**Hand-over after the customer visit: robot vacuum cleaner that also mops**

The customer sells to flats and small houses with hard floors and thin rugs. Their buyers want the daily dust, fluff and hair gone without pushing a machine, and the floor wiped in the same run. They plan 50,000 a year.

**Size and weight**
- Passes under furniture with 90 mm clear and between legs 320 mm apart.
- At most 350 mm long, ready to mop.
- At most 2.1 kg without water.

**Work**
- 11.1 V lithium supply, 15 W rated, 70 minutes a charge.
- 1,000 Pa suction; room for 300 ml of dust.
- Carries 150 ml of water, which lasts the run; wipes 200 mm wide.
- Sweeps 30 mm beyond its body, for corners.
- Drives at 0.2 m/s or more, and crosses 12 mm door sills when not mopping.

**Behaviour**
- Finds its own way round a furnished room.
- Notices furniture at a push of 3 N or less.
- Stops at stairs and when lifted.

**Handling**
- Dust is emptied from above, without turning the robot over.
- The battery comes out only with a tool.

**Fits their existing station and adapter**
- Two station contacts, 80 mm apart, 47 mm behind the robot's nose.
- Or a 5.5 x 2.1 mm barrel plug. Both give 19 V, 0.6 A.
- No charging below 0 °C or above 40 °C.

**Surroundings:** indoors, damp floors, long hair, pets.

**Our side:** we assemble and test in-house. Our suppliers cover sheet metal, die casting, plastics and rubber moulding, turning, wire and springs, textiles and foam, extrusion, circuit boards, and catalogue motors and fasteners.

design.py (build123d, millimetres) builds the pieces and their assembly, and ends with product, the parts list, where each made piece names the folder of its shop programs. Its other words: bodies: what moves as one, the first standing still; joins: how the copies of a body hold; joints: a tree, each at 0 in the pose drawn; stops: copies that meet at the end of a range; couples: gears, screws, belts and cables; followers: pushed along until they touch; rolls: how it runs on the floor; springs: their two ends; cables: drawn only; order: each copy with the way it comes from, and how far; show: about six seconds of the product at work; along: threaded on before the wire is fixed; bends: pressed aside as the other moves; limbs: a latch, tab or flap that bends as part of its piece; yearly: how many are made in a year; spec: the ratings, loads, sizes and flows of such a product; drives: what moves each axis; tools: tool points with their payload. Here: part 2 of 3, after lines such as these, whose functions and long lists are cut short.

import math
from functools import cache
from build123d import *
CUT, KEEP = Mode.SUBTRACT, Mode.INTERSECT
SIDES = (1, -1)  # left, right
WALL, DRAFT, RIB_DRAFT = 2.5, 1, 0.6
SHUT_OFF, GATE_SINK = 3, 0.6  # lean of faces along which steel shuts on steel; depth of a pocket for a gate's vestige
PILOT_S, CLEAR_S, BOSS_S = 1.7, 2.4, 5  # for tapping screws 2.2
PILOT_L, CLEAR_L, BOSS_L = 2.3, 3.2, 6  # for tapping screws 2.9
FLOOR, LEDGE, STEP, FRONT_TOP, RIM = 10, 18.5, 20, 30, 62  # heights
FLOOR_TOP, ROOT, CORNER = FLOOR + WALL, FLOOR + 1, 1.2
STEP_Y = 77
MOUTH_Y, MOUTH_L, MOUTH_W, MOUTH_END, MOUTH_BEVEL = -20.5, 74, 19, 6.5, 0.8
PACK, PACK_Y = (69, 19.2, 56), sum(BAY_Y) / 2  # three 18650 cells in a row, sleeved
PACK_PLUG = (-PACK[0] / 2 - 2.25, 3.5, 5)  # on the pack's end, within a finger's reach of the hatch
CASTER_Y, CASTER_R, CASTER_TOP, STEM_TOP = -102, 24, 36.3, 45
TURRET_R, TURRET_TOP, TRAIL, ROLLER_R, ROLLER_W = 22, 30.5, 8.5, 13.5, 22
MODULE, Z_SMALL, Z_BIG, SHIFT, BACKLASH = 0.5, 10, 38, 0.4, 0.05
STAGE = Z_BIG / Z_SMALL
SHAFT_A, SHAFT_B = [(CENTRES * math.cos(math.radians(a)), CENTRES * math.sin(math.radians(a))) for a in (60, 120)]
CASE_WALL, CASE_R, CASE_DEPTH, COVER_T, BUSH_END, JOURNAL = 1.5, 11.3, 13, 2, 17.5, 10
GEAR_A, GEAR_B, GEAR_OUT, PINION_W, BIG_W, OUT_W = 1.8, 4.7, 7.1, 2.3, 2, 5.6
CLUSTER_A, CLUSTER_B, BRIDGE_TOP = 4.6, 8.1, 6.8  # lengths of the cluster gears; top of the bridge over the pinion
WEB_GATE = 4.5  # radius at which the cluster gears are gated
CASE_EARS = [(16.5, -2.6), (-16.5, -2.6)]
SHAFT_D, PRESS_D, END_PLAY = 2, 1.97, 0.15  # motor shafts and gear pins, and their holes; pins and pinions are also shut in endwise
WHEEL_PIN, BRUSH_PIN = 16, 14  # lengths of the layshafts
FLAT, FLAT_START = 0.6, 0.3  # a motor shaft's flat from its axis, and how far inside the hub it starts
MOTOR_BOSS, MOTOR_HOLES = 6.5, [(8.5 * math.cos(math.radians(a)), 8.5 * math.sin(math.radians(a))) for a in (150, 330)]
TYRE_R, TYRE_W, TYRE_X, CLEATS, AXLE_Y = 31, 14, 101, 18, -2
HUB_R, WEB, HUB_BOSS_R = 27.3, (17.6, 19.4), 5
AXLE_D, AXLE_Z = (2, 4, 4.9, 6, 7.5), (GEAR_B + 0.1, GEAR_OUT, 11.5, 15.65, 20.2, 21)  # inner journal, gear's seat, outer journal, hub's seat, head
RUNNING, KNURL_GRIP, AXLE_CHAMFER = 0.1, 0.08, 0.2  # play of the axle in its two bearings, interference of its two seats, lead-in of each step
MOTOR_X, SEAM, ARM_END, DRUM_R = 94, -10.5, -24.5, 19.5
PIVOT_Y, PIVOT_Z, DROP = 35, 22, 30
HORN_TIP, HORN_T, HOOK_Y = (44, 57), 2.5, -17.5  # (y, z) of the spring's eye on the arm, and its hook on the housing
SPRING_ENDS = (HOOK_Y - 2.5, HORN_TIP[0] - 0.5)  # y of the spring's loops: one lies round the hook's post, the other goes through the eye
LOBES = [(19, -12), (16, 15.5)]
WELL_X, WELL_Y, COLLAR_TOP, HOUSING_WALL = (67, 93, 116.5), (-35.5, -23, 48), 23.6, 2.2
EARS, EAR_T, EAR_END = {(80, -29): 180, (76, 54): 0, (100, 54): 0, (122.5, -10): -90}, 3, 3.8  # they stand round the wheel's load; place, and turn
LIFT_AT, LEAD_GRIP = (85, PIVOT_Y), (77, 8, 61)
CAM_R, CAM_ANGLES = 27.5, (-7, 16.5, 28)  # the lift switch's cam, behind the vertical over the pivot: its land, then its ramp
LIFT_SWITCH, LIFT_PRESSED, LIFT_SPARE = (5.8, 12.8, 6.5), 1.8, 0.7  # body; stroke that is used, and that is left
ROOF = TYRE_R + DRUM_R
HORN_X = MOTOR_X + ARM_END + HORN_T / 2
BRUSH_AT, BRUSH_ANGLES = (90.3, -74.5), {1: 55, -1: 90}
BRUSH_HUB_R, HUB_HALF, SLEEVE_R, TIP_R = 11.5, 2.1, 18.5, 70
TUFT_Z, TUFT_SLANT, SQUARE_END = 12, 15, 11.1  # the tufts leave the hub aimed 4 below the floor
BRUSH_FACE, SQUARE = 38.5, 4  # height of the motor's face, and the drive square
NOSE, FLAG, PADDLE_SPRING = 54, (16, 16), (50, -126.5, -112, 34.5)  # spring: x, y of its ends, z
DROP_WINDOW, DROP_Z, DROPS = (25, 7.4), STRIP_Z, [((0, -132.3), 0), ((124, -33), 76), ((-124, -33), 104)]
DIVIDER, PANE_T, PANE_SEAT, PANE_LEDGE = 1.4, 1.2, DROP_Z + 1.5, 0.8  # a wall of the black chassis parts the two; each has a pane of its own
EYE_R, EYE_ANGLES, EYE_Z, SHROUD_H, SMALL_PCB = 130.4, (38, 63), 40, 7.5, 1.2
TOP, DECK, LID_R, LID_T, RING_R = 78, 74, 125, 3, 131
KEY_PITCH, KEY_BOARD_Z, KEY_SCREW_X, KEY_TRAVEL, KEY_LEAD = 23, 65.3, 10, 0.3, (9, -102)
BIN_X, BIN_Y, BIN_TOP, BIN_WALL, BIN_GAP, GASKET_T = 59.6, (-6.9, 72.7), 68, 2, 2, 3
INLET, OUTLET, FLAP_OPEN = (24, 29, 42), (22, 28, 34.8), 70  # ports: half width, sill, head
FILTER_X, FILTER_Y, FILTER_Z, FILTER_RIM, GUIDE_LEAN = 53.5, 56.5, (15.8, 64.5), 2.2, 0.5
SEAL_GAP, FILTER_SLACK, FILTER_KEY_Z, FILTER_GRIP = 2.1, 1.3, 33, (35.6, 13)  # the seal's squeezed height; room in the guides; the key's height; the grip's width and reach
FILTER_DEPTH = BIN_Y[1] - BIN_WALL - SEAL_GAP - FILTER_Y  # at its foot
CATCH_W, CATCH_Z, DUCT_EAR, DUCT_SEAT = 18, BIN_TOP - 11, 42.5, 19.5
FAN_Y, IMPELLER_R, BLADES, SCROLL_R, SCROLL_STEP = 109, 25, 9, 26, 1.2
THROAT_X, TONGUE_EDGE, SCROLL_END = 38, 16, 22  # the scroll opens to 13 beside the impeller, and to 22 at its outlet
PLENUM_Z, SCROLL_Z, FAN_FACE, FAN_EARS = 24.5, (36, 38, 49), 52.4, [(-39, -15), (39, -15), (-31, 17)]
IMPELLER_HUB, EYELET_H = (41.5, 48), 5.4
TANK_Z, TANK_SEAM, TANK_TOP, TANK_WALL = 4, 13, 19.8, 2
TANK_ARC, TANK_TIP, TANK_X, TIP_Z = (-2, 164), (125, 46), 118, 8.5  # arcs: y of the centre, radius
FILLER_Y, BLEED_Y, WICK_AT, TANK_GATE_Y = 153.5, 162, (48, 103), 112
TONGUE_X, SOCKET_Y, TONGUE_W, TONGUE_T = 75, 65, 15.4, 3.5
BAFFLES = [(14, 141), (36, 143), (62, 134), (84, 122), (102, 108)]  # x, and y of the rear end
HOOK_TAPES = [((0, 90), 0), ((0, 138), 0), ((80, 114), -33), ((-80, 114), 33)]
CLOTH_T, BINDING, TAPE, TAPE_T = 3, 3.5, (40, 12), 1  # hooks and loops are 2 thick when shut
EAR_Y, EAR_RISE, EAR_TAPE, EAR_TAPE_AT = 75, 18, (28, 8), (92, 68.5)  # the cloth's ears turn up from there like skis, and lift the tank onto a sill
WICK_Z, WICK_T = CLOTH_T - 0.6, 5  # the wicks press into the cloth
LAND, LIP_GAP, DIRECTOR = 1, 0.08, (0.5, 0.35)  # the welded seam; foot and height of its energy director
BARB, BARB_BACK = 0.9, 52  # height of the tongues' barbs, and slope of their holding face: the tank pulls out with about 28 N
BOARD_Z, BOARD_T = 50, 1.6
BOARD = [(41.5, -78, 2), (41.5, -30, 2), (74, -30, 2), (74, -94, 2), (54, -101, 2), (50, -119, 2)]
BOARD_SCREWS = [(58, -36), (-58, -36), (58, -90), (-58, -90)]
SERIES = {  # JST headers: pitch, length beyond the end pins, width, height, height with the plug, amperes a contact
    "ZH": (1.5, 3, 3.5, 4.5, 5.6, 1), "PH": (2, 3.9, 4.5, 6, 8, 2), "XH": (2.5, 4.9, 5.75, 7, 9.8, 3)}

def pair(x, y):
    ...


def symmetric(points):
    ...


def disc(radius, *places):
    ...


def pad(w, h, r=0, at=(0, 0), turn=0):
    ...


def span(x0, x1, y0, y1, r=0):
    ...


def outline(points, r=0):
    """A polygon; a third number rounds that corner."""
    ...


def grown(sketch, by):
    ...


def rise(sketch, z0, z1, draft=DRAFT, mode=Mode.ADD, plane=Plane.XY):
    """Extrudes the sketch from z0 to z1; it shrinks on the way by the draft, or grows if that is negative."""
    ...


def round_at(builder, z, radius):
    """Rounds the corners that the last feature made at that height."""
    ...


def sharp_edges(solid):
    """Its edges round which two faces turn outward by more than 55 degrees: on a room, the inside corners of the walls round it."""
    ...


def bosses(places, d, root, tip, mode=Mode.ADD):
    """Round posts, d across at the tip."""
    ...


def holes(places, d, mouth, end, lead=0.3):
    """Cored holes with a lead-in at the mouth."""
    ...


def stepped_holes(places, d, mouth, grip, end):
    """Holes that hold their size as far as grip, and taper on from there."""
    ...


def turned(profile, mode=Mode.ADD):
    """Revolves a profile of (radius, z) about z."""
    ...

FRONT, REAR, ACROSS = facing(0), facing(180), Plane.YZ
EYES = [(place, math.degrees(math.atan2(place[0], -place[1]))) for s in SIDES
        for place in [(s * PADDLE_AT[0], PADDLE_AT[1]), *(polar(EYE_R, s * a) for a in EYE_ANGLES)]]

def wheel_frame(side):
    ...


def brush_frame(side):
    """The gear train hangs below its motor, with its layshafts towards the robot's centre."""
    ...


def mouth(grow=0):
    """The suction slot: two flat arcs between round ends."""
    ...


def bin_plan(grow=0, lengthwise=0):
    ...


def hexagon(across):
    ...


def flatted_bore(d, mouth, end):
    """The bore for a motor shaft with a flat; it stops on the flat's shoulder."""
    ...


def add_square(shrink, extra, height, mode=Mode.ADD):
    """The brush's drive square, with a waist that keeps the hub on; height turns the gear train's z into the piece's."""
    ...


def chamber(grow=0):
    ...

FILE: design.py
def motor_wall_features():
    """The seats of the layshafts and the motor, and a bridge over the pinion, on the side away from the cluster gears, that backs the output gear."""
    half = disc(4.8) & span(-5, 5, -5, 0)
    rise(disc(WEB_GATE + 2, SHAFT_A), CASE_WALL, GEAR_A - GATE_SINK, 45, CUT)  # the vestige of the first gear's gate runs in this pocket
    rise(disc(1.9, SHAFT_A), GEAR_A - GATE_SINK, GEAR_A - 0.05, 0)
    bosses([SHAFT_B], 3.9, CASE_WALL - 0.1, GEAR_B - 0.1)
    rise(half, CASE_WALL - 0.1, GEAR_B, RIB_DRAFT)
    rise((disc(4.7) & span(-5, 5, -5, -0.1)) + disc(2), GEAR_B, BRIDGE_TOP, 0)
    holes([SHAFT_A], PRESS_D, GEAR_A - 0.05, 0, 0.15)
    holes([SHAFT_B], PRESS_D, 3, 0, 0.01)
    rise(disc(1, SHAFT_B), 3, GEAR_B, -0.8, CUT)
    holes([(0, 0)], MOTOR_BOSS + 0.1, 0, CASE_WALL)
    rise(disc(MOTOR_BOSS / 2 + 0.05), CASE_WALL, GEAR_B, RIB_DRAFT, CUT)
    holes(MOTOR_HOLES, 2.3, CASE_WALL, 0, 0.1)


def cover_plate(pin_end):
    """The plate with its locating lip, and the seats of the layshafts."""
    top, thrust = CASE_DEPTH + COVER_T, GEAR_A + CLUSTER_A + 0.2
    rise(chamber(1.5) + disc(3.2, *CASE_EARS), CASE_DEPTH, top, 0)
    rise(chamber(-0.05) - chamber(-1.05), CASE_DEPTH, CASE_DEPTH - 1, 0)
    bosses([SHAFT_A], 3.7, CASE_DEPTH, thrust)
    holes([SHAFT_A], PRESS_D, thrust, pin_end, 0.2)
    holes([SHAFT_B], PRESS_D, CASE_DEPTH, pin_end, 0.2)
    holes(CASE_EARS, CLEAR_S, top, CASE_DEPTH, 0.1)


def make_gear_cover():
    with BuildPart() as p:
        rise(disc(JOURNAL / 2 + 1.7), CASE_DEPTH, BUSH_END, 0)
        cover_plate(BRUSH_PIN + 0.1)
        holes([(0, 0)], JOURNAL + 0.2, BUSH_END, CASE_DEPTH)
    return p.part


def make_axle_cover():
    """Its bush lies in the tyre's middle plane, and a collar round the hub's boss keeps dust and hair from it."""
    top, start, end = CASE_DEPTH + COVER_T, AXLE_Z[2] + END_PLAY, AXLE_Z[3] - END_PLAY
    with BuildPart() as p:
        rise(disc(4.2), start, end, 0)
        rise(disc(HUB_BOSS_R + 1.5) - disc(HUB_BOSS_R + 0.3), top, WEB[0] - 0.3, 0)
        rise(disc(2.2, SHAFT_A, SHAFT_B), top, WEB[0] - 0.4, 0)
        cover_plate(WHEEL_PIN + 0.1)
        holes([(0, 0)], AXLE_D[2] + RUNNING, end, start, 0.2)
    return p.part


def make_brush_case():
    with BuildPart() as p:
        rise(chamber(1.5), 0, CASE_DEPTH, -RIB_DRAFT)
        round_at(p, 0, 1.5 * CASE_WALL)
        rise(disc(3.4, *CASE_EARS), CASE_DEPTH - 2, CASE_DEPTH, 0)
        rise(chamber(), CASE_WALL, CASE_DEPTH, -RIB_DRAFT, CUT)
        round_at(p, CASE_WALL, CASE_WALL / 2)
        holes(CASE_EARS, CLEAR_S, CASE_DEPTH - 2, CASE_DEPTH, 0.1)
        motor_wall_features()
    return p.part


# Drive wheels

PIVOT = (PIVOT_Y - AXLE_Y, PIVOT_Z - TYRE_R)
HORN = (HORN_TIP[0] - AXLE_Y, HORN_TIP[1] - TYRE_R)


def handed(side, *points):
    return [(side * x, y) for x, y in points]


def arm_outline(side):
    """The motor's drum with two screw lobes, and the web to the pivot."""
    web = outline(handed(side, (15, -1.6), (PIVOT[0], PIVOT[1] + 1.3), (PIVOT[0], PIVOT[1] - 1.3), (15, -4.2)))
    return disc(DRUM_R) + web + disc(3.5, *handed(side, PIVOT)) + disc(3.6, *handed(side, *LOBES))


def cam_outline(side, inner):
    """It keeps the lift switch pressed until the wheel has dropped 11 of its 20; a ramp of 20 degrees trips it at 15."""
    start, land, end = CAM_ANGLES
    at = lambda r, angle: handed(side, (PIVOT[0] + r * math.sin(math.radians(angle)), PIVOT[1] + r * math.cos(math.radians(angle))))[0]
    with BuildSketch() as s:
        with BuildLine():
            ThreePointArc(at(CAM_R, start), at(CAM_R, 0), at(CAM_R, land))
            Polyline(at(CAM_R, land), at(CAM_R - LIFT_PRESSED - 0.2, end), at(inner, end))
            ThreePointArc(at(inner, end), at(inner, 0), at(inner, start))
            Line(at(inner, start), at(CAM_R, start))
        make_face()
    return s.sketch


def make_gear_case(side):
    outboard = TYRE_X + TYRE_W - 0.7 - MOTOR_X
    sector = outline(handed(side, (0, 0), (50, -32.5), (50, -3)))
    scraper = ((disc(TYRE_R + 3.4) - disc(TYRE_R + 1.5)) & sector) + disc(3.5, *handed(side, PIVOT)) + pad(3, 3, 0, (side * 33.5, -8.1), side * -14)
    with BuildPart() as p:
        rise(arm_outline(side) + chamber(1.8) + scraper + (disc(TYRE_R + 2) & outline(handed(side, (0, 0), (50, -20), (50, -4)))), 0, CASE_WALL, 0)
        rise(cam_outline(side, 2) + outline(handed(side, (15, -3), PIVOT, (PIVOT[0], PIVOT[1] + CAM_R - 2), (15, 10))), 0, CASE_WALL, 0)
        rise(cam_outline(side, CAM_R - 3), 0, SEAM, RIB_DRAFT)
        rise(arm_outline(side), 0, SEAM)
        rise(disc(DRUM_R - 1.9), 0, SEAM, -DRAFT, CUT)
        round_at(p, 0, CASE_WALL / 2)
        rise(disc(DRUM_R - 0.9), SEAM + 1, SEAM, 0, CUT)  # lap joint with the motor cover
        rise((disc(DRUM_R) - disc(DRUM_R - 1.5)) & span(-30, 30, -30, -3), CASE_WALL, 4, 0)
        rise(scraper, CASE_WALL, outboard, RIB_DRAFT)
        rise(chamber(1.7) + pad(2 * CASE_EARS[0][0] + 5.2, 5.2, 3, (0, CASE_EARS[0][1])), CASE_WALL, CASE_DEPTH)
        rise(chamber(), CASE_WALL, CASE_DEPTH, -RIB_DRAFT, CUT)
        round_at(p, CASE_WALL, CASE_WALL / 2)
        motor_wall_features()
        holes([(0, 0)], AXLE_D[0] + RUNNING, BRIDGE_TOP, GEAR_B, 0.15)  # the axle's inner bearing, greased; it slides at 8 mm/s
        stepped_holes(CASE_EARS, PILOT_S, CASE_DEPTH, CASE_DEPTH - 3, CASE_WALL + 1)
        stepped_holes(handed(side, *LOBES), PILOT_S, SEAM, SEAM + 3, -0.5)
        holes(handed(side, PIVOT), 2.96, 3.5, -2, 0.05)  # the pin is pressed into this length
        for start, end in ((3.5, outboard), (-2, SEAM)):
            rise(disc(1.53, *handed(side, PIVOT)), start, end, -0.8, CUT)
    return p.part


def horn_outline(side):
    (px, py), (hx, hy) = PIVOT, HORN
    gusset = outline(handed(side, (15, -3), PIVOT, (px + (hx - px) * 2 / 3, py + (hy - py) * 2 / 3), (15, 11)))
    return outline(handed(side, (px - 3.4, py), (px + 3.4, py), (hx + 2.9, hy), (hx - 2.9, hy))) + disc(3, *handed(side, HORN)) + gusset


def make_motor_cover(side):
    with BuildPart() as p:
        rise(arm_outline(side), ARM_END, SEAM, 0.8)
        rise(horn_outline(side), ARM_END, ARM_END + HORN_T, 0)
        with BuildPart(mode=CUT):  # the drum's edge is rounded where it shows
            turned([(DRUM_R - 2, ARM_END - 1), (DRUM_R - 2, ARM_END), (DRUM_R + 0.05, ARM_END, 1), (DRUM_R + 0.05, ARM_END + 2), (DRUM_R + 1, ARM_END + 2), (DRUM_R + 1, ARM_END - 1)])
            rise(outline(handed(side, (0, 0), (20, 30), (-30, 30), (-30, -30), (20, -30))) - disc(4, *handed(side, *LOBES)), ARM_END - 1, SEAM, 0, KEEP)
        rise(disc(DRUM_R - 1), SEAM, SEAM + 0.9, 0)
        rise(disc(DRUM_R - 2.2), ARM_END + CASE_WALL, SEAM + 1, -DRAFT, CUT)
        round_at(p, ARM_END + CASE_WALL, CASE_WALL / 2)
        rise(pad(8, 3.6, 0, (side * 18.3, 6.6), side * 20), ARM_END + CASE_WALL + 1, SEAM + 1, -DRAFT, CUT)  # way out for the lead
        rise(disc(2.3, *handed(side, *LOBES)), SEAM - 2, ARM_END, -RIB_DRAFT, CUT)
        holes(handed(side, *LOBES), CLEAR_S, SEAM - 2, SEAM + 1, 0.1)
        holes(handed(side, PIVOT), 3.05, ARM_END, ARM_END + 3)
        rise(disc(1.55, *handed(side, PIVOT)), ARM_END + 3, SEAM, -DRAFT, CUT)
        holes(handed(side, HORN), 2.2, ARM_END, ARM_END + HORN_T)
    return p.part


TYRE_Z = (TYRE_X - MOTOR_X, TYRE_X + TYRE_W - MOTOR_X)


def add_rim(mode=Mode.ADD):
    """The hub's outside, with six splines and a flange; the tyre is moulded onto it."""
    z0, z1 = TYRE_Z
    rise(disc(HUB_R) + [Rot(0, 0, 60 * k + 30) * pad(1.6, 3, 0, (HUB_R, 0)) for k in range(6)], z1 - 1.2, z0, DRAFT, mode)
    rise(disc(HUB_R + 1.1), z1 - 1.2, z1, 0, mode)


def make_wheel_hub():
    z0, z1 = TYRE_Z
    with BuildPart() as p:
        add_rim()
        rise(disc(HUB_R - 2), WEB[0], z0, -DRAFT, CUT)
        rise(disc(HUB_R - 2), WEB[1], z1, 0, CUT)
        # Ribs, the boss for the axle, and two holes through which a driver reaches the cover's screws
        rise([Rot(0, 0, 60 * k + 30) * span(HUB_BOSS_R - 0.5, HUB_R - 1, -0.6, 0.6) for k in range(6)] + [disc(HUB_BOSS_R)], WEB[1], z1, 0)
        rise(disc(HUB_BOSS_R), WEB[0], AXLE_Z[3], 0)
        rise(disc(AXLE_D[4] / 2 + 0.15), AXLE_Z[4], z1, 0, CUT)
        holes([(0, 0)], AXLE_D[3] - KNURL_GRIP, AXLE_Z[4], AXLE_Z[3], 0.2)
        holes(CASE_EARS, 5.4, WEB[1], WEB[0])
    return p.part


def make_tyre():
    z0, z1 = TYRE_Z
    middle, pitch = (z0 + z1) / 2, 360 / CLEATS
    with BuildSketch() as row:
        Circle(TYRE_R)
        with PolarLocations(TYRE_R, CLEATS):
            Trapezoid(4.6, 2.2, 70, rotation=90, mode=CUT)
        for turn in (-3, 0, 3):  # fine grooves across each cleat
            with PolarLocations(TYRE_R, CLEATS, pitch / 2 + turn):
                Rectangle(0.5, 0.5, rotation=45, mode=CUT)
    with BuildPart() as p:
        rise(row.sketch, middle, z0, 0)
        rise(Rot(0, 0, pitch / 2) * row.sketch, middle, z1, 0)
        for z in (middle + s * TYRE_W * k / 6 for s in SIDES for k in (1, 2)):  # and round the tyre; the soft tread strips from them
            turned([(TYRE_R - 0.2, z), (TYRE_R + 0.2, z - 0.6), (TYRE_R + 0.2, z + 0.6)], CUT)
        add_rim(CUT)
    return p.part


def horn_stop():
    """y at which the horn's front edge crosses the top of the housing's roof when the wheel has dropped."""
    turn = Rot(0, 0, DROP)
    a, b = [(turn * Pos(u - PIVOT[0], v - PIVOT[1])).position for u, v in ((PIVOT[0] - 3.4, PIVOT[1]), (HORN[0] - 2.9, HORN[1]))]
    return PIVOT_Y + a.X + (b.X - a.X) * (ROOF + HOUSING_WALL - PIVOT_Z - a.Y) / (b.Y - a.Y)


@cache
def housing_body(grow):
    (x0, x1, x2), (y0, y1, y2) = WELL_X, WELL_Y
    corner, above_rim = HOUSING_WALL / 2 + grow, lambda edge: edge.center().Z > COLLAR_TOP + 1
    with BuildPart() as p:
        rise(span(x1 - grow, x2 + grow, y0 - grow, y2 + grow), COLLAR_TOP, 2 * TYRE_R + 1.5 + grow, RIB_DRAFT)
        fillet(p.edges().filter_by(Axis.X).group_by(Axis.Z)[-1], 24 + grow)
        fillet(p.edges().filter_by(above_rim).filter_by(Axis.X, reverse=True), corner)
        with BuildPart() as box:
            rise(span(x0 - grow, x1 + 3 + grow, y1 - grow, y2 + grow), COLLAR_TOP, ROOF + grow, RIB_DRAFT)
            fillet(box.edges().filter_by(above_rim), corner)
    return p.part


@cache
def housing_ear():
    """A lug between two gussets; it points along +y."""
    with BuildPart() as p:
        rise([span(s * 3.2, s * 4.8, -5.5, EAR_END - 1.5) for s in SIDES], EAR_T, EAR_T + 10, RIB_DRAFT)
        rise(outline([(-6, 0), (EAR_END, 0), (-4.5, EAR_T + 9), (-6, EAR_T + 9)]), -5, 5, 0, KEEP, ACROSS)
        rise(span(-4.8, 4.8, -7, EAR_END, 1.5), 0, EAR_T, 0)
    return p.part


def cut_hook_windows(mode=CUT):
    """Openings of the roof under the lips of the spring's hook and of the switch's two clips; they taper up to the lips."""
    top, (x, y), (_, length, h) = ROOF + HOUSING_WALL, LIFT_AT, LIFT_SWITCH
    clips = [span(x - 2.1, x + 2.1, y + k * (length / 2 - 1.3), y + k * (length / 2 + 0.6)) for k in SIDES]
    rise(span(HORN_X - 2, HORN_X + 2, HOOK_Y - 5.2, HOOK_Y - 1.35), ROOF - 0.5, HORN_TIP[1] + 1.3, SHUT_OFF, mode)
    rise(clips, ROOF - 0.5, top + h + 0.05, SHUT_OFF, mode)


def make_wheel_housing(side):
    """Shuts the wheel off from the inside, and carries the stops, the spring's hook, the lift switch and the grip of the motor's lead."""
    top, (x0, _, x2), y2 = ROOF + HOUSING_WALL, WELL_X, WELL_Y[2]
    (lift_x, lift_y), (w, length, h) = LIFT_AT, LIFT_SWITCH
    with BuildPart() as p:
        add(housing_body(HOUSING_WALL))
        step = p.edges().filter_by_position(Axis.X, WELL_X[1] - HOUSING_WALL, WELL_X[1] - 1).filter_by_position(Axis.Z, COLLAR_TOP + 1, top)
        fillet(step.filter_by_position(Axis.Y, WELL_Y[1] - HOUSING_WALL, PIVOT_Y - 8), HOUSING_WALL / 2)
        add([Pos(*at, COLLAR_TOP) * Rot(0, 0, turn) * housing_ear() for at, turn in EARS.items()])
        with BuildPart(mode=CUT):
            add(housing_body(0))
            rise([span(a, b, PIVOT_Y - 2, PIVOT_Y + 2) for a, b in ((x0 - 2, x0 + 1.2), (x2 - 1.4, x2 + 2))], COLLAR_TOP, TOP, -RIB_DRAFT, CUT)  # ribs keep the pin down
        holes(EARS, CLEAR_L, COLLAR_TOP + EAR_T, COLLAR_TOP, 0.1)
        rise([span(HORN_X - 2, HORN_X + 2, horn_stop(), y2 - 0.4), span(74.6, 80, 14, 34, 2)], ROOF - 1, top + 1, 0, CUT)
        rise(span(HORN_X - 1.5, HORN_X + 1.5, HOOK_Y - 2, HOOK_Y + 1.5), top, HORN_TIP[1] + 3.5, RIB_DRAFT)
        rise(span(HORN_X - 1.3, HORN_X + 1.3, HOOK_Y - 4, HOOK_Y), HORN_TIP[1] + 1.3, HORN_TIP[1] + 3.5, 0)
        rise([pad(1.4, 10, 0, (lift_x + k * (w / 2 + 0.8), lift_y)) for k in SIDES], top, top + 3, 0)
        clip = [(-0.5, 0), (-0.5, h + 0.5), (0.3, h + 1.8), (1.2, h + 1.8), (1.65, 0)]
        rise([outline([(lift_y + k * (length / 2 + u), top + z) for u, z in clip]) for k in SIDES], lift_x - 1.5, lift_x + 1.5, 0, plane=ACROSS)
        cut_hook_windows()
        rise([pad(1.8, 3, 0, (LEAD_GRIP[0] + k * 1.9, LEAD_GRIP[1])) for k in SIDES], top, LEAD_GRIP[2] + 2.5, RIB_DRAFT)
        holes([LIFT_AT], 4, top, ROOF)
        if side < 0:
            mirror(about=Plane.YZ, mode=Mode.REPLACE)
    return p.part


# Side brushes

SLEEVE = Pos(BRUSH_HUB_R, 0, TUFT_Z) * Rot(0, TUFT_SLANT, 0)  # its x runs down along a tuft, from the hub's rim
SLEEVE_L = SLEEVE_R - BRUSH_HUB_R


def tuft_root():
    with BuildPart() as p:
        rise(span(-1, SLEEVE_L + 1.5, -2.6, 2.6), -0.8, 0.8, 0, plane=Plane(SLEEVE))
    return p.part


def make_tuft():
    with BuildPart() as p:
        add(tuft_root())
        for k in range(-6, 7):
            layer = 0.37 if k % 2 else -0.37
            a, b = (SLEEVE * Pos(SLEEVE_L + 1, 0.36 * k, layer)).position, Vector(TIP_R - 0.015 * k * k, 0.8 * k, 0.6 + 0.8 * layer)
            rise(pad(0.6, 0.6), 0, (b - a).length, 0, plane=Plane(a, x_dir=(b - a).cross(Vector(0, 0, 1)), z_dir=b - a))
    return p.part


def make_brush_hub():
    top, arms = BRUSH_FACE - BUSH_END - END_PLAY, [Rot(0, 0, 120 * k) for k in range(3)]
    z0, z1, fall = TUFT_Z - HUB_HALF, TUFT_Z + HUB_HALF, SLEEVE_L * math.tan(math.radians(TUFT_SLANT))
    with BuildPart() as sleeve:
        rise(outline([(8, -5.7), (SLEEVE_R, -3.8, 0.6), (SLEEVE_R, 3.8, 0.6), (8, 5.7)]), 0, top, 0)
        rise(outline([(7, z0), (BRUSH_HUB_R, z0), (SLEEVE_R, z0 - fall), (SLEEVE_R, z1 - fall), (BRUSH_HUB_R, z1), (7, z1)]), -6, 6, 0, KEEP, Plane.XZ)
    with BuildPart() as p:
        for end in (z0, z1):
            rise(disc(BRUSH_HUB_R), TUFT_Z, end, 3)
        add([arm * sleeve.part for arm in arms])
        turned([(0, z0 - 2), (5, z0 - 2, 15), (BRUSH_HUB_R - 0.4, z0), (0, z0)])
        bosses([(0, 0)], JOURNAL + 1.6, z1, top)
        add_square(0.2, 0.2, lambda z: BRUSH_FACE - z, CUT)
        add([arm * tuft_root() for arm in arms], mode=CUT)
    return p.part


# Caster

def turret_body(inset):
    r = TURRET_R - inset
    with BuildPart() as p:
        turned([(0, 5 + inset), (r - 0.5, 5 + inset, 14 - inset), (r, TURRET_TOP), (0, TURRET_TOP)])
        rise(disc(39 + inset, (0, -34.5)), ROLLER_R - 3 + inset, 0, -3, CUT)
        rise(span(-ROLLER_W / 2 - 0.4 - inset, ROLLER_W / 2 + 0.4 + inset, -35, ROLLER_R - TRAIL + 0.6 + inset, 6 + inset), TURRET_TOP - 2 + inset, 0, -RIB_DRAFT, CUT)
    return p.part


def make_caster_turret():
    with BuildPart() as p:
        add(turret_body(0))
        add(turret_body(2), mode=CUT)  # cored out from above
        rise([span(s * 12.2, s * 17.6, -TRAIL - 3.3, -TRAIL + 3.3) for s in SIDES], ROLLER_R - 2, ROLLER_R + 3.5, DRAFT)
        bosses([(0, 0)], 8, TURRET_TOP - 1, CASTER_TOP - 0.1)
        holes([(0, 0)], 3.95, TURRET_TOP - 2, CASTER_TOP)
        nibs = disc(0.6, *((-TRAIL + k * 1.88, ROLLER_R - 1.1) for k in SIDES))  # the axle clicks past them
        rise(pad(2.96, 10, 2, (-TRAIL, ROLLER_R - 3.52)) - nibs, -15.2, 15.2, 0, CUT, ACROSS)
    return p.part


def make_roller_half():
    end, wall = ROLLER_W / 2, 2
    with BuildPart() as p:
        with BuildSketch(Plane.XZ):
            with BuildLine():
                TangentArc((ROLLER_R, 0), (ROLLER_R - 4, end), tangent=(-0.02, 1))
                Polyline((ROLLER_R - 4, end), (1.6, end), (1.6, end - 3), (1.72, 0), (3.1, 0), (3.3, end - wall), (ROLLER_R - 4.8, end - wall))
                TangentArc((ROLLER_R - wall, 0), (ROLLER_R - 4.8, end - wall), tangent=(-0.02, 1))
                Line((ROLLER_R - wall, 0), (ROLLER_R, 0))
            make_face()
        revolve(axis=Axis.Z)
        # A tongue on one side and a rebate on the other locate the two halves for welding
        rise((disc(ROLLER_R - 1.05) - disc(ROLLER_R - wall + 0.03)) & span(0.1, 20, -20, 20), 0, -0.8, 0)
        rise((disc(ROLLER_R - 1) - disc(5)) & span(-20, 0, -20, 20), 0, 0.9, 0, CUT)
    return p.part


STEM = (4, 6.5, 1, STEM_TOP + 0.2 - (TURRET_TOP - 2), 2)  # shank, head, head's height, groove's place, length beyond it


def make_caster_stem():
    d, head, h, groove, rest = STEM
    with BuildPart() as p:
        turned([(0, -h), (head / 2, -h, 0.3), (head / 2, 0), (d / 2, 0), (d / 2, groove), (1.6, groove), (1.6, groove + 0.65), (d / 2, groove + 0.65),
                (d / 2, groove + rest - 0.3), (d / 2 - 0.3, groove + rest), (0, groove + rest)])
    return p.part


# Infrared sensors

PANE = ((DROP_WINDOW[0] - DIVIDER) / 2 - 0.1 - GATE_SINK, DROP_WINDOW[1] - 0.2)  # its outer end leaves room for its gate
PANE_X = DIVIDER / 2 + 0.1 + PANE[0] / 2


def make_drop_lens():
    """A pane that passes infrared, glued against its ledge from below."""
    with BuildPart() as p:
        rise(pad(*PANE, 1), 0, PANE_T, 0)
    return p.part


DROP_BOARD, EYE_BOARD, KEY_BOARD = (24.6, 7), (18, 14), (28, 34)


def make_drop_board():
    with BuildPart() as p:
        rise(pad(*DROP_BOARD, 1), 0, SMALL_PCB, 0)
    return p.part


def make_eye_shroud():
    """Two tunnels keep the emitter from its receiver; it looks along -y."""
    w, h = EYE_BOARD
    with BuildPart() as p:
        rise(span(-w / 2 - 0.3, w / 2 + 0.3, -h / 2, 3.8, 1), 0, SHROUD_H)
        with BuildPart(mode=CUT) as hollows:
            rise([span(-1.5, 1.5, -h / 2 + 1.3, -2.7, 1), *(span(s * 2.9, s * (w / 2 - 1), -h / 2 - 2, 2.5, 1) for s in SIDES)], 1.5, SHROUD_H, -DRAFT)
            round_at(hollows, 1.5, 0.7)
        rise(disc(BOSS_S / 2 + 0.1) & span(-3, 3, -2, 3), 0, 1, 0, CUT)
        holes([(0, 0)], CLEAR_S, SHROUD_H, 0, 0.1)
    return p.part


def make_eye_board():
    with BuildPart() as p:
        rise(pad(*EYE_BOARD, 1), 0, SMALL_PCB, 0)
        rise(disc(CLEAR_S / 2), 0, SMALL_PCB, 0, CUT)
    return p.part


def make_key_board():
    with BuildPart() as p:
        rise(pad(*KEY_BOARD, 1), 0, SMALL_PCB, 0)
        rise(disc(CLEAR_S / 2, *pair(KEY_SCREW_X, 0)), 0, SMALL_PCB, 0, CUT)
    return p.part


def make_main_board():
    with BuildPart() as p:
        rise(outline(symmetric(BOARD)), 0, BOARD_T, 0)
        rise(disc(CLEAR_L / 2, *BOARD_SCREWS), 0, BOARD_T, 0, CUT)
    return p.part


# Air path

def port(size, grow=0, r=2):
    half, sill, head = size
    return span(-half - grow, half + grow, sill - grow, head + grow, r + grow)


@cache
def duct_body(grow):
    front, head = MOUTH_Y - MOUTH_W / 2 - grow, INLET[2] + 0.5 + grow
    with BuildPart() as p:
        rise(mouth(grow), FLOOR_TOP, head + 1)
        rise(outline([(front - 1, FLOOR), (front + 1.5, head, 15 + grow), (0, head), (0, FLOOR)]), -50, 50, 0, KEEP, ACROSS)
    return p.part


def cut_duct_port(reach, mode=CUT):
    rise(port(INLET), MOUTH_Y + 5, reach, -RIB_DRAFT, mode, REAR)

def make_duct():
    ears = pair(DUCT_EAR, MOUTH_Y)
    with BuildPart() as p:
        add(duct_body(1.8))
        rise(span(-INLET[0] - 5, INLET[0] + 5, BIN_Y[0] - BIN_GAP - 3.7, BIN_Y[0] - BIN_GAP, 1), FLOOR_TOP, INLET[2] + 5)
        bosses(ears, BOSS_S + 4, FLOOR_TOP, DUCT_SEAT + 2)
        add(duct_body(0), mode=CUT)
        bosses(ears, BOSS_S + 0.4, FLOOR_TOP, DUCT_SEAT, CUT)
        holes(ears, CLEAR_S, DUCT_SEAT + 2, DUCT_SEAT, 0.1)
        cut_duct_port(0)
    return p.part


BIN_LEAN = math.tan(math.radians(DRAFT))
BIN_SPREAD = (BIN_TOP - FLOOR_TOP) * BIN_LEAN
BIN_EDGES, GRIPS = [(BIN_Y[0] - BIN_SPREAD, -1), (BIN_Y[1] + BIN_SPREAD, 1)], [(0, 10), (0, 32)]


def on_bin_edges(profile, width, mode=Mode.ADD):
    """A profile of (outward from the rim, z) on the bin's front and rear wall."""
    rise([outline([(y + way * u, z) for u, z in profile]) for y, way in BIN_EDGES], -width / 2, width / 2, 0, mode, ACROSS)


def cut_bin_inlet(reach, mode=CUT):
    rise(port(INLET), -BIN_Y[0] - 3, reach, -DRAFT, mode, FRONT)


def cut_bin_outlet(reach, mode=CUT):
    rise(port(OUTLET), BIN_Y[1] - 3, reach, -DRAFT, mode, REAR)


def make_dust_bin():
    with BuildPart() as p:
        rise(bin_plan(), FLOOR_TOP, BIN_TOP, -DRAFT)
        fillet(p.edges().group_by(Axis.Z)[0], 3)
        with BuildPart(mode=CUT) as room:
            rise(bin_plan(-BIN_WALL), FLOOR_TOP + BIN_WALL, BIN_TOP, -DRAFT)
            fillet(room.edges().group_by(Axis.Z)[0], 1.2)
        # The filter drops loosely behind two guides, and wedges press only its foot back; the taller of its centring ribs stops its key if it is turned round
        floor, wall, guide = FLOOR_TOP + 1.6, BIN_X - 0.6, FILTER_Y - FILTER_SLACK
        rise([span(s * (FILTER_X - 3), s * wall, guide - 1.9, guide) for s in SIDES], floor, BIN_TOP - 14, GUIDE_LEAN)
        fillet(p.edges(Select.NEW), BIN_WALL / 4)
        for s, top in ((1, FILTER_KEY_Z - 1), (-1, BIN_TOP - 14)):
            rise(span(s * (FILTER_X + 0.3), s * wall, FILTER_Y + 6.1, FILTER_Y + 8), floor, top, GUIDE_LEAN)
            fillet(p.edges(Select.NEW), BIN_WALL / 4)
        with BuildPart():
            rise([span(s * (FILTER_X - 2.6), s * wall, guide - 1, FILTER_Y) for s in SIDES], floor, floor + 10, GUIDE_LEAN)
            rise(outline([(FILTER_Y + 0.3, floor + 4), (guide - 0.5, floor + 10), (FILTER_Y + 0.3, floor + 10)]), -BIN_X, BIN_X, 0, CUT, ACROSS)
        on_bin_edges([(-1, CATCH_Z), (0.9, CATCH_Z), (0.9, CATCH_Z + 0.5), (-0.2, CATCH_Z + 2.7), (-1, CATCH_Z + 2.7)], CATCH_W - 8)
        cut_bin_inlet(-BIN_Y[0] + 2)
        cut_bin_outlet(BIN_Y[1] + 2)
    return p.part


def cut_catch_windows(reach, mode=CUT):
    on_bin_edges([(0, CATCH_Z - 0.15), (reach, CATCH_Z - 0.15), (reach, CATCH_Z + 3.2), (0, CATCH_Z + 3.2)], CATCH_W - 7.2, mode)


def make_bin_cover():
    """Two tabs hook over barbs outside the bin, and a thumb lifts them off; two wedges press the filter's head onto its seal."""
    lip, tip, head = BIN_SPREAD - BIN_WALL - 0.25, CATCH_Z - 4, FILTER_Y - (FILTER_Z[1] - FLOOR_TOP - BIN_WALL) * math.tan(math.radians(GUIDE_LEAN))
    with BuildPart() as p:
        rise([span(x - 0.9, x + 0.9, head - 7, head + 0.02) for x in (43, -43)], BIN_TOP, BIN_TOP - 10, GUIDE_LEAN)
        rise(outline([(head + 0.2, BIN_TOP - 4.5), (head - 2.2, BIN_TOP - 10), (head + 0.2, BIN_TOP - 10)]), -BIN_X, BIN_X, 0, CUT, ACROSS)
        rise(bin_plan(BIN_SPREAD), BIN_TOP, BIN_TOP + 2, 0)
        rise(bin_plan(lip) - bin_plan(lip - 1.3), BIN_TOP, BIN_TOP - 3, 0)
        for at in GRIPS:
            with BuildPart() as cup:
                rise(pad(33, 19, 6, at), BIN_TOP, BIN_TOP - 10, 3)
                round_at(cup, BIN_TOP - 10, 2.7)
            round_at(p, BIN_TOP, 0.9)
        rise([pad(29.6, 15.6, 4.3, at) for at in GRIPS], BIN_TOP + 2, BIN_TOP - 8.2, 3, CUT)
        round_at(p, BIN_TOP - 8.2, 0.9)
        on_bin_edges([(-1, BIN_TOP), (0.15, BIN_TOP), (0.27, tip + 2), (1, tip), (2.1, tip), (1.55, tip + 2), (1.55, BIN_TOP + 2), (-1, BIN_TOP + 2)], CATCH_W)
        cut_catch_windows(3)
    return p.part


def filter_outline(inset=0):
    low, high = FILTER_Z
    return span(inset - FILTER_X, FILTER_X - inset, low + inset, high - inset, max(1.5 - inset, 0.3))


FILTER_BACK = Pos(0, FILTER_Z[0], FILTER_DEPTH) * Rot(DRAFT + GUIDE_LEAN, 0, 0) * Pos(0, -FILTER_Z[0], 0)  # parallel to the bin's rear wall


def make_filter_frame():
    """Its bars face the dirt and hold the sponge and the pleats behind them; its back presses a foam seal onto the bin's rear wall."""
    (low, high), depth, (width, reach) = FILTER_Z, FILTER_DEPTH, FILTER_GRIP
    with BuildPart() as p:
        rise(filter_outline(), depth - 1, 0, RIB_DRAFT)
        rise(filter_outline(), depth - 1, depth + 2, 0)
        rise([span(-40, 40, FLOOR_TOP + BIN_WALL, low + 1), span(-15, 15, high - 1, BIN_TOP - 0.3)], depth - 2, depth - 0.2, 0)  # it stands between the floor and the cover on these
        rise(span(-FILTER_X - 3.2, 1 - FILTER_X, FILTER_KEY_Z, FILTER_KEY_Z + 1.8), depth - 1, 0, RIB_DRAFT)  # key
        hood = span(-width / 2, width / 2, high - 9, high - 0.3, 0.6) - span(1.7 - width / 2, width / 2 - 1.7, high - 12, high - 2.2, 1)
        rise(hood, 0, -reach, RIB_DRAFT)  # two fingers hook under it, with the thumb on top
        rise(filter_outline(FILTER_RIM), 1.2, depth + 2, -RIB_DRAFT, CUT)
        rise([pad(14.8, 19.5, 1.5, (17 * i, (low + high) / 2 + 11 * k)) for i in (-2.5, -1.5, -0.5, 0.5, 1.5, 2.5) for k in SIDES], 0, 1.2, 0, CUT)
        split(bisect_by=Plane(FILTER_BACK), keep=Keep.BOTTOM)
    return p.part


def make_filter_seal():
    with BuildPart() as p:
        rise(filter_outline(-0.1) - filter_outline(2.5), 0, GASKET_T, 0)
    return p.part


def make_sponge():
    with BuildPart() as p:
        rise(filter_outline(FILTER_RIM), 0, 3, 0)
    return p.part


def make_pleated_filter():
    folds, half, depth = 24, FILTER_X - FILTER_RIM - 0.1, 5
    zigzag = [(-half + half * k / folds, depth * (k % 2)) for k in range(2 * folds + 1)]
    with BuildPart() as p:
        rise(outline([*zigzag, *((x, y + 0.8) for x, y in reversed(zigzag))]), -FILTER_Z[0] - FILTER_RIM, -FILTER_Z[1] + FILTER_RIM, 0, plane=Plane.XZ)
    return p.part


def make_port_gasket(size):
    with BuildPart() as p:
        rise(port(size, 3.2) - port(size), 0, GASKET_T, 0)
    return p.part


def make_flap():
    with BuildPart() as p:
        rise(span(-INLET[0] - 3, INLET[0] + 3, INLET[1] - 2, INLET[2] + 7, 2), 0, 0.5, 0)
    return p.part


def scroll(grow=0):
    """A spiral of four quarter circles, the last of which opens out to the throat, and the outlet."""
    s, r = SCROLL_STEP / 2, SCROLL_R + grow
    throat_y = THROAT_X - SCROLL_R - 6 * s
    with BuildSketch() as spiral:
        with BuildLine():
            arcs = [CenterArc(centre, r + 2 * s * k, 90 * k, 90) for k, centre in enumerate([(-s, s), (-s, -s), (s, -s)])]
            arcs.append(CenterArc((s, throat_y), THROAT_X + grow - s, 270, 90))
            Polyline(arcs[-1] @ 1, (0, throat_y), (0, s), arcs[0] @ 0)
        make_face()
    return spiral.sketch + (disc(r, (-s, s)) & span(-s, r, -s, r)) + span(TONGUE_EDGE - grow, THROAT_X + grow, throat_y, SCROLL_END)


def plenum(grow=0):
    front = BIN_Y[1] + BIN_GAP + 0.45 - FAN_Y
    return outline(symmetric([(26.5 + grow, front - grow, 2.6 + grow), (26.5 + grow, 18 + grow, 16 + grow)]))


def cut_fan_port(reach, mode=CUT):
    rise(port(OUTLET), FAN_Y - BIN_Y[1] - 5, reach, -DRAFT, mode, FRONT)


def rooted(plan, root, end, floor):
    """A block that rises from a floor; its root is rounded wherever the floor reaches beyond it."""
    under = root - math.copysign(1, end - root)
    with BuildPart() as p:
        rise(disc(60), root, under, 0)
        rise(plan, root, end, RIB_DRAFT)
        round_at(p, root, 0.8)
        rise(floor, under, end, 0, KEEP)
        rise(plan, root, end, RIB_DRAFT)
    return p.part


def make_fan_scroll():
    z0, z1, z2 = SCROLL_Z
    ears = disc(5.5, *FAN_EARS) + [outline([(x, y - 4.5), (x, y + 4.5), (x / 2, y / 2 + 6), (x / 2, y / 2 - 6)]) for x, y in FAN_EARS]
    with BuildPart() as p:
        rise(scroll(1.7) + plenum() + ears, z0, z1, 0)
        add(rooted(scroll(1.7), z1, z2, plenum() + ears))
        with BuildPart(mode=CUT) as room:
            rise(scroll() + span(TONGUE_EDGE, THROAT_X, SCROLL_END - 2, SCROLL_END + 3), z1, z2, -RIB_DRAFT)
            round_at(room, z1, 0.85)
        add(rooted(plenum(), z0, PLENUM_Z, scroll(1.7) + ears))
        rise(plenum(-1.6), z0, PLENUM_Z, -RIB_DRAFT, CUT)
        round_at(p, z0, 0.8)
        holes([(0, 0)], 22, z0, z1, 0.8)
        holes(FAN_EARS, 5.5, z1, z0)
        cut_fan_port(FAN_Y - BIN_Y[1] + 2)
    return p.part


def make_fan_cover():
    z = SCROLL_Z[2]
    with BuildPart() as p:
        rise(scroll(1.7), z, z + 2, 0)
        rise((scroll(-0.05) - scroll(-1.15)) & span(-40, 14, -40, 40) - disc(IMPELLER_R + 0.2), z, z - 0.6, 0)  # locates it in the scroll
        rise(disc(12), z + 2, FAN_FACE, 3)
        rise(disc(10), z, FAN_FACE - 1.8, 3, CUT)
        holes([(0, 0)], MOTOR_BOSS + 0.1, FAN_FACE, z)
        holes(pair(7, 0), 2.3, FAN_FACE - 1.8, FAN_FACE, 0.1)
    return p.part


def make_impeller():
    (nose, top), low = IMPELLER_HUB, SCROLL_Z[1] + 0.6
    back = top - 1.5
    blade = (disc(16.7, (13.5, -9.5)) - disc(15.3, (13.5, -9.5))) & (disc(IMPELLER_R - 0.2) - disc(10)) & span(0, 30, 0, 30)
    with BuildPart() as p:
        rise(disc(IMPELLER_R), back, top, 0)
        rise([Rot(0, 0, -360 / BLADES * k) * blade for k in range(BLADES)], back, low, RIB_DRAFT)
        turned([(0, back), (5, back), (2.8, back - 2, 2), (2.5, nose), (0, nose)])
        flatted_bore(SHAFT_D - 0.02, top, nose)
    return p.part


def make_fan_gasket():
    with BuildPart() as p:
        rise(plenum(0.3) - outline(symmetric([(23, -30.5, 1), (23, 14.5, 13)])), 0, GASKET_T, 0)
    return p.part


# Water tank and cloth

def tank_plan(inset):
    (y0, r0), (y1, r1) = TANK_ARC, TANK_TIP
    sides = outline(symmetric([(TANK_X - 7 - inset, STEP_Y - 12), (TANK_X + 1.5 - inset, 113), (TANK_X + 1.5 - inset, 180)]))
    with BuildSketch() as s:
        add((disc(r0 - inset, (0, y0)) & sides) + (disc(r1 - inset, (0, y1)) & span(-60, 60, y1, 180)))
        fillet([v for v in s.vertices() if 100 < v.Y < 112 and abs(v.X) > 100], 14 - inset)
        fillet([v for v in s.vertices() if 150 < v.Y < 160], 30 + inset)
    return s.sketch


@cache
def tank_body(inset, end):
    """The half from the seam to that end: TANK_Z or TANK_TOP."""
    way = math.copysign(1, end - TANK_SEAM)
    with BuildPart() as p:
        rise(tank_plan(inset), TANK_SEAM, end - way * inset, 2)
        fillet(p.edges().group_by(Axis.Z)[-1 if way > 0 else 0], (4.5 if way > 0 else 3) - inset)
        rise(span(-130, 130, 50, STEP_Y + 0.5 + inset), TANK_Z - 1, TANK_TOP + 1, RIB_DRAFT if inset and way < 0 else -RIB_DRAFT, CUT)
        if way < 0:  # the tip stands clear of the floor
            y = TANK_TIP[0] + 28.5 - inset / 2
            rise(outline([(y, TANK_Z + inset), (y + 3, TIP_Z + inset), (180, TIP_Z + inset), (180, 0), (y, 0)]), -50, 50, 0, CUT, ACROSS)
    return p.part


def tank_hollow(end):
    """The room in one half, with the corners along its front wall and under its tip rounded."""
    with BuildPart() as p:
        add(tank_body(TANK_WALL, end))
        front = sharp_edges(p.part).filter_by_position(Axis.Y, STEP_Y, STEP_Y + 5)
        fillet(front.filter_by(lambda edge: abs(edge.center().Z - TANK_SEAM) > 0.5), TANK_WALL / 2)
        if end < TANK_SEAM:
            fillet(p.edges().filter_by(Axis.X).group_by(Axis.Z)[0].sort_by(Axis.Y)[-1], TANK_WALL / 2)
    return p.part


def tank_seam(inset):
    return tank_plan(inset) & span(-130, 130, STEP_Y + 0.6 + inset, 180)


BEND_AT, BEND_L = (EAR_Y, 2 * CLOTH_T), math.radians(EAR_RISE) * 1.5 * CLOTH_T  # (y, z) of the axis round which the cloth's ears turn up, and the cloth that this takes
TURNED_UP = Pos(0, *BEND_AT) * Rot(-EAR_RISE, 0, 0) * Pos(0, BEND_L - BEND_AT[0], -BEND_AT[1])  # from the flat cloth to its ears
TAPE_SEAT = CLOTH_T + 2 * TAPE_T


def tape_pockets(grow):
    return [pad(TAPE[0] + 2 * grow, TAPE[1] + 2 * grow, grow, at, turn) for at, turn in HOOK_TAPES]


def wick_seats(grow):
    return [pad(5 + 2 * grow, 10 + 2 * grow, 5, at) for at in pair(*WICK_AT)]


def wing_profile():
    """Underside and top of a wing in side view, from the tank's wall to its tip under the chassis."""
    slope, thick, tip = math.tan(math.radians(EAR_RISE)), 1.9, FLOOR - 0.3
    knee = EAR_Y - (BEND_AT[1] - TAPE_SEAT) * math.tan(math.radians(EAR_RISE / 2))
    under = [(STEP_Y + 1.5, TAPE_SEAT), (knee, TAPE_SEAT), (knee - (tip - 0.9 - TAPE_SEAT) / slope, tip - 0.9)]
    over = [(STEP_Y + 1.5, TAPE_SEAT + thick), (knee, TAPE_SEAT + thick), (knee - (tip - TAPE_SEAT - thick) / slope, tip), (under[-1][0], tip)]
    return under, over


def add_baffles(builder, foot):
    """Their roots are rounded on the face at that height."""
    rise([span(s * x - 0.9, s * x + 0.9, STEP_Y + 8, y) for s in SIDES for x, y in BAFFLES], TANK_Z + TANK_WALL, TANK_TOP - TANK_WALL - 0.8, RIB_DRAFT)
    round_at(builder, foot, TANK_WALL / 4)


def make_tank_base(welded=True):
    """As moulded, a ridge stands on the land of the seam; the ultrasonic horn melts it, and it fills the gap beside the top's lip."""
    floor, (foot, height), (under, over) = TANK_Z + TANK_WALL, DIRECTOR, wing_profile()
    with BuildPart() as p:
        add(tank_body(0, TANK_Z))
        add(tank_hollow(TANK_Z), mode=CUT)
        rise(tank_seam(LAND + LIP_GAP * welded), TANK_SEAM, TANK_SEAM - 1.3, 0, CUT)  # rebate of the welded seam
        if not welded:
            rise(tank_seam(LAND - 0.2 - foot) - tank_seam(LAND - 0.2), TANK_SEAM, TANK_SEAM + height, 30)
        for s in SIDES:  # wings over the cloth's ears
            rise(outline([*under, *reversed(over)]), s * 76, s * 108, 0, plane=ACROSS)
            fillet(p.edges(Select.LAST).filter_by(Axis.X).filter_by_position(Axis.Y, STEP_Y, STEP_Y + 1).sort_by(Axis.Z)[-1], TANK_WALL / 2)
        add_baffles(p, floor)
        with BuildPart() as roofs:  # the hook tapes lie in pockets
            rise(span(-TANK_X, TANK_X, STEP_Y, BLEED_Y), floor, TAPE_SEAT + 1.8, 0)
            add_baffles(roofs, TAPE_SEAT + 1.8)
            rise(tape_pockets(2.3), floor, TANK_TOP, 0, KEEP)
        rise(tape_pockets(0.5), TANK_Z, TAPE_SEAT, 0, CUT)
        rise(pad(19, 13, 1.5, (0, BLEED_Y - 0.5)) - pad(16.2, 10.2, 0.5, (0, BLEED_Y - 0.5)), TIP_Z + 0.3, TIP_Z - 3, 0)
        rise([span(s * 4.6, s * 8.6, BLEED_Y - 0.6, BLEED_Y + 0.6) for s in SIDES], TIP_Z + 0.3, TIP_Z - 2, 0)
        bosses([(0, BLEED_Y)], 6.6, TIP_Z + 1, TANK_TOP - TANK_WALL - 0.8)
        holes([(0, BLEED_Y)], 4, TIP_Z, TANK_TOP)
        rise([seat - pad(10, 2.4, 0, at) for seat, at in zip(wick_seats(1.5), pair(*WICK_AT))], floor, WICK_Z + WICK_T + 1.3, 0)
        rise(wick_seats(-0.15), TANK_Z, WICK_Z + WICK_T, DRAFT, CUT)
    return p.part


FILLER = (22, 8)


def make_tank_top():
    with BuildPart() as p:
        add(tank_body(0, TANK_TOP))
        add(tank_hollow(TANK_TOP), mode=CUT)
        rise(pad(FILLER[0] + 3.2, FILLER[1] + 3.2, 6, (0, FILLER_Y - 1)), TANK_TOP - 1, TANK_TOP - 3, 0)
        rise(pad(*FILLER, 6, (0, FILLER_Y - 1)), TANK_TOP - 3, TANK_TOP, 0, CUT)
        # The seam's lip, and two tongues: a stiff bar carries the tank, and two arms beside it click into the chassis
        rise(tank_seam(LAND + LIP_GAP) - tank_seam(TANK_WALL - 0.02), TANK_SEAM, TANK_SEAM - 1.2, 0)
        root, edge, crest = STEP_Y + 1.5, TONGUE_W / 2, SOCKET_Y - BARB / math.tan(math.radians(BARB_BACK))
        arm = [(-2, root), (0, root), (0, SOCKET_Y), (BARB, crest), (BARB, crest - 0.6), (-0.8, SOCKET_Y - 5), (-2, SOCKET_Y - 5)]
        rise([outline([(s * TONGUE_X + k * (edge + u), y) for u, y in arm]) for s in SIDES for k in SIDES], TANK_SEAM, TANK_SEAM + TONGUE_T, RIB_DRAFT)
        rise([span(x - edge + 3.2, x + edge - 3.2, SOCKET_Y - 2, root) for x in (TONGUE_X, -TONGUE_X)], TANK_SEAM, TANK_SEAM + TONGUE_T, RIB_DRAFT)
    return p.part


def make_filler_plug():
    with BuildPart() as p:
        rise(pad(34, 13, 4, (0, 0.5)), 0, 2, 0)
        fillet(p.edges().group_by(Axis.Z)[-1], 0.8)
        rise(pad(FILLER[0] + 0.8, FILLER[1] + 0.8, 6), 0, -4, 0)  # its end swells out under the neck
        rise(pad(FILLER[0] - 3.4, FILLER[1] - 3.4, 6), -4, 0, 0, CUT)
    return p.part


def make_bleed_plug():
    """Its fine hole lets air in as the wicks draw the water out."""
    with BuildPart() as p:
        rise(pad(7, 7.5, 3, (0, -0.8)) + pad(4.6, 5, 1, (0, 2)), 0, -2, 0)
        rise(disc(2.3), 0, 3, 0)
        rise(disc(0.45), -2, 3, 0, CUT)
    return p.part


def make_wick():
    with BuildPart() as p:
        rise(pad(5, 10, 4), 0, WICK_T, 0)
    return p.part


@cache
def cloth_outline():
    half = [(0, 78.5), (71.5, 76.5, 4.5), (71.5, 51.5, 6), (113, 51.5, 9), (121, 80, 60), (121, 103, 12), (84, 131.5, 120), (28, 155.5, 18), (8, 150.5, 30)]
    return outline([(0, 78.5, 300), *symmetric(half[1:])])


def flat_cloth():
    with BuildPart() as p:
        rise(grown(cloth_outline(), -BINDING), 0, CLOTH_T, 0)
    return p.part


def flat_binding():
    with BuildPart() as p:
        rise(cloth_outline() - grown(cloth_outline(), -BINDING), 0, CLOTH_T, 0)
        rise(pad(0.6, 20, 0, (0, STEP_Y)), 0, CLOTH_T, 0, CUT)  # its two ends meet here
    return p.part


def add_turned_up(flat):
    """The flat piece with its two ears turned up."""
    body, ears = ((Part() + flat.split(plane)).solids() for plane in (REAR.offset(EAR_Y), FRONT.offset(BEND_L - EAR_Y)))
    ends = [Compound(part).faces().filter_by(Plane.XZ).filter_by_position(Axis.Y, y - 0.01, y + 0.01).sort_by(Axis.X) for part, y in ((body, EAR_Y), (ears, EAR_Y - BEND_L))]
    add([*body, *(TURNED_UP * ear for ear in ears)])
    for near, far in zip(*ends):
        loft([near, TURNED_UP * far], ruled=True)


def make_cloth():
    flat = flat_cloth()
    with BuildPart() as p:
        add_turned_up(flat)
    return p.part


def make_binding():
    flat = flat_binding()
    with BuildPart() as p:
        add_turned_up(flat)
    return p.part


# Springs: wire, outside diameter, active coils, free length, fitted length

WHEEL_SPRING = (0.5, 6, 28, 25, SPRING_ENDS[1] - SPRING_ENDS[0])  # 5.5 N at the tyre, just under the body's weight on it; 4.3 N at half the drop and 3.1 N at its end
WHEEL_SPRING_TENSION = 0.6  # N, wound into its closed coils
BUMPER_SPRING = (0.4, 5, 9, 18, PADDLE_SPRING[2] - PADDLE_SPRING[1])


def make_spring(wire, outer, coils, free, fitted):
    with BuildPart() as p:
        rise(disc(outer / 2) - disc(outer / 2 - wire), 0, fitted, 0)
    return p.part


# Bought parts

def make_screw(d, length, head, height, point):
    with BuildPart() as p:
        turned([(0, -length), (d / 10 if point > 1 else d * 0.38, -length), (d / 2, point - length), (d / 2, 0), (head / 2, 0), (head / 2, height * 0.55), (head / 3, height), (0, height)])
        rise(pad(head / 2, head / 8) + pad(head / 8, head / 2), height, height * 0.4, 0, CUT)
    return p.part


def make_dowel(d, length):
    with BuildPart() as p:
        turned([(0, 0), (d / 2 - 0.2, 0), (d / 2, 0.2), (d / 2, length - 0.2), (d / 2 - 0.2, length), (0, length)])
    return p.part


def make_clip(groove, outside, thickness):
    with BuildPart() as p:
        rise(disc(outside / 2) - disc(groove / 2) - pad(outside, 0.85 * groove, 0, (outside / 2, 0)), 0, thickness, 0)
    return p.part


def make_motor(d, length, screws, tail=0):
    """The can lies below its face at z = 0; tail is an encoder board with its cap."""
    with BuildPart() as p:
        turned([(0, -length), (d / 2, -length, 1), (d / 2, 0, 0.8), (MOTOR_BOSS / 2, 0), (MOTOR_BOSS / 2, 1.4), (0, 1.4)])
        if tail:
            rise(disc(d / 2 - 1), -length, -length - 1.2, 0)
            rise(disc(6), -length - 1.2, -length - tail, 0)
        else:
            rise([pad(0.5, 2, 0, (x, 0)) for x in (d / 2 - 3, 3 - d / 2)], -length, -length - 1.5, 0)
        rise(disc(1.05), 1.4, 1 - length, 0, CUT)
        rise(disc(1, *screws), 0, -3.5, 0, CUT)
    return p.part


def make_rotor(length, hub, shaft, groove=None):
    """Its shaft has a flat from the hub on; the fan's also has a groove for a DIN 6799 clip 1.5."""
    with BuildPart() as p:
        turned([(0, 1.1 - length), (SHAFT_D / 2, 1.1 - length), (SHAFT_D / 2, shaft - 0.2), (0.8, shaft), (0, shaft)])
        rise(span(FLAT, 2, -2, 2), hub + FLAT_START, shaft, 0, CUT)
        if groove:
            rise(disc(2) - disc(0.75), groove, groove + 0.45, 0, CUT)
    return p.part


def make_pack():
    (length, width, height), socket = PACK, make_socket("PH", 5)
    with BuildPart() as p:
        rise(pad(width, height, width / 2, (0, height / 2)), -length / 2, length / 2, 0, plane=ACROSS)
        add(Pos(PACK_PLUG) * Rot(0, 0, 90) * socket)
    return p.part


def make_block(w, d, h, r=0):
    with BuildPart() as p:
        rise(pad(w, d, r), 0, h, 0)
    return p.part


def make_microswitch():
    w, length, h = LIFT_SWITCH
    with BuildPart() as p:
        rise(pad(w, length), 0, h, 0)
        rise([pad(0.9, 0.4, 0, (0, y)) for y in (-5, 0, 5)], h, h + 2.5, 0)
        rise(pad(1.5, 3.1), 0, 1, 0, CUT)
        rise(pad(2.5, 4.1), 1, 2 + LIFT_PRESSED + LIFT_SPARE, 0, CUT)
    return p.part


def make_lift_plunger():
    """Pressed in by the arm's cam until the wheel hangs nearly right out."""
    tip = PIVOT_Z + CAM_R - 0.1 - ROOF - HOUSING_WALL
    with BuildPart() as p:
        rise(span(-1.5, 1.5, tip, 1 + LIFT_PRESSED + 1.5, 1.5) & span(-2, 2, tip, 1 + LIFT_PRESSED), -0.7, 0.7, 0, plane=ACROSS)
        rise(pad(2.4, 4), 1 + LIFT_PRESSED, 2 + LIFT_PRESSED, 0)
    return p.part


def make_light_barrier():
    with BuildPart() as p:
        rise(pad(6, 13), 0, -10, 0)
        rise(pad(7, 5), -2.5, -10, 0, CUT)
    return p.part


def make_key_switch():
    with BuildPart() as p:
        rise(pad(6, 6), 0, 3.5, 0)
        rise(disc(1.8), 3.5, 2 - KEY_TRAVEL, 0, CUT)
    return p.part


def make_socket(series, pins):
    """JST header with its keyed plug pushed home."""
    pitch, ends, width, header, mated, _ = SERIES[series]
    length = pitch * (pins - 1) + ends
    with BuildPart() as p:
        rise(pad(length, width), 0, header, 0)
        rise(pad(length - 1.1, width - 1.1) + pad(1.5, 1, 0, (0, width / 2 - 0.55)), header, mated, 0)
    return p.part


def make_rocker():
    with BuildPart() as p:
        rise(pad(21, 15, 0.8), 0, 2, 0)
        rise(pad(19, 12.7), 0, -11, 0)
        rise(outline(symmetric([(10, -1.9), (9.5, -6)])), -3, 3, 0, plane=Plane.XZ)  # barbs of its two spring arms
        rise([pad(0.8, 4.8, 0, (x, 0)) for x in (-3.5, 3.5)], -11, -17.1, 0)
        rise(outline([(-8.3, 2), (8.3, 2), (8.3, 5.1), (0, 3.1), (-8.3, 2.6)]), -5, 5, 0, plane=Plane.XZ)
    return p.part


def make_jack():
    """Socket for a 5.5 x 2.1 barrel plug."""
    with BuildPart() as p:
        turned([(0, -13), (3.25, -13), (3.25, -8), (4, -8), (4, 0), (5, 0), (5, 2), (2.85, 2), (2.85, -7.5), (1, -7.5), (1, 0.5), (0, 0.5)])
    return p.part


def make_jack_nut():
    with BuildPart() as p:
        rise(hexagon(13) - disc(4), 0, 4, 0)
    return p.part


def make_grommet():
    with BuildPart() as p:
        turned([(1.6, -1.5), (4, -1.5, 0.5), (4, 0), (2.75, 0), (2.75, 2), (4, 2), (4, 3.5, 0.5), (1.6, 3.5)])
    return p.part


def make_eyelet():
    """The screw clamps this, and not the grommet round it."""
    with BuildPart() as p:
        turned([(1.15, 0), (1.6, 0), (1.6, EYELET_H - 0.4), (3.3, EYELET_H - 0.4), (3.3, EYELET_H), (1.15, EYELET_H)])
    return p.part


# Places

def meshed(out_angle):
    """Turns of the output gear, the second and first cluster gears and the pinion at which their teeth mesh."""
    turns = [out_angle]
    for big, small in (((0, 0), SHAFT_B), (SHAFT_B, SHAFT_A), (SHAFT_A, (0, 0))):
        line = math.degrees(math.atan2(small[1] - big[1], small[0] - big[0]))
        turns.append(line + 180 + 180 / Z_SMALL - STAGE * (turns[-1] - line))
    return turns


def down(x, y, z):
    return Pos(x, y, z)


def up(x, y, z):
    return Pos(x, y, z) * Rot(180, 0, 0)


WHEEL_MOTOR, BRUSH_MOTOR, FAN_MOTOR = (32, 19.5), (24.4, 18.5), (28, 15)  # can sizes
WHEELS, BRUSHES = [wheel_frame(s) for s in SIDES], [brush_frame(s) for s in SIDES]
TRAINS, TURNS = WHEELS + BRUSHES, meshed(0)
BRUSH_TURNS = [meshed(math.degrees(math.atan2(BRUSH_AT[0] * -s, BRUSH_AT[1])) - BRUSH_ANGLES[s]) for s in SIDES]
TRAIN_TURNS = [TURNS, TURNS, *BRUSH_TURNS]
BRUSH_PLACES = [Pos(s * BRUSH_AT[0], BRUSH_AT[1], 0) * Rot(0, 0, BRUSH_ANGLES[s]) for s in SIDES]
EYE_PLACES = [Pos(*at, EYE_Z) * Rot(0, 0, turn) for at, turn in EYES]
DROP_PLACES = [Pos(*at, 0) * Rot(0, 0, turn) for at, turn in DROPS]
ROLLER_AT = (0, CASTER_Y - TRAIL, ROLLER_R)
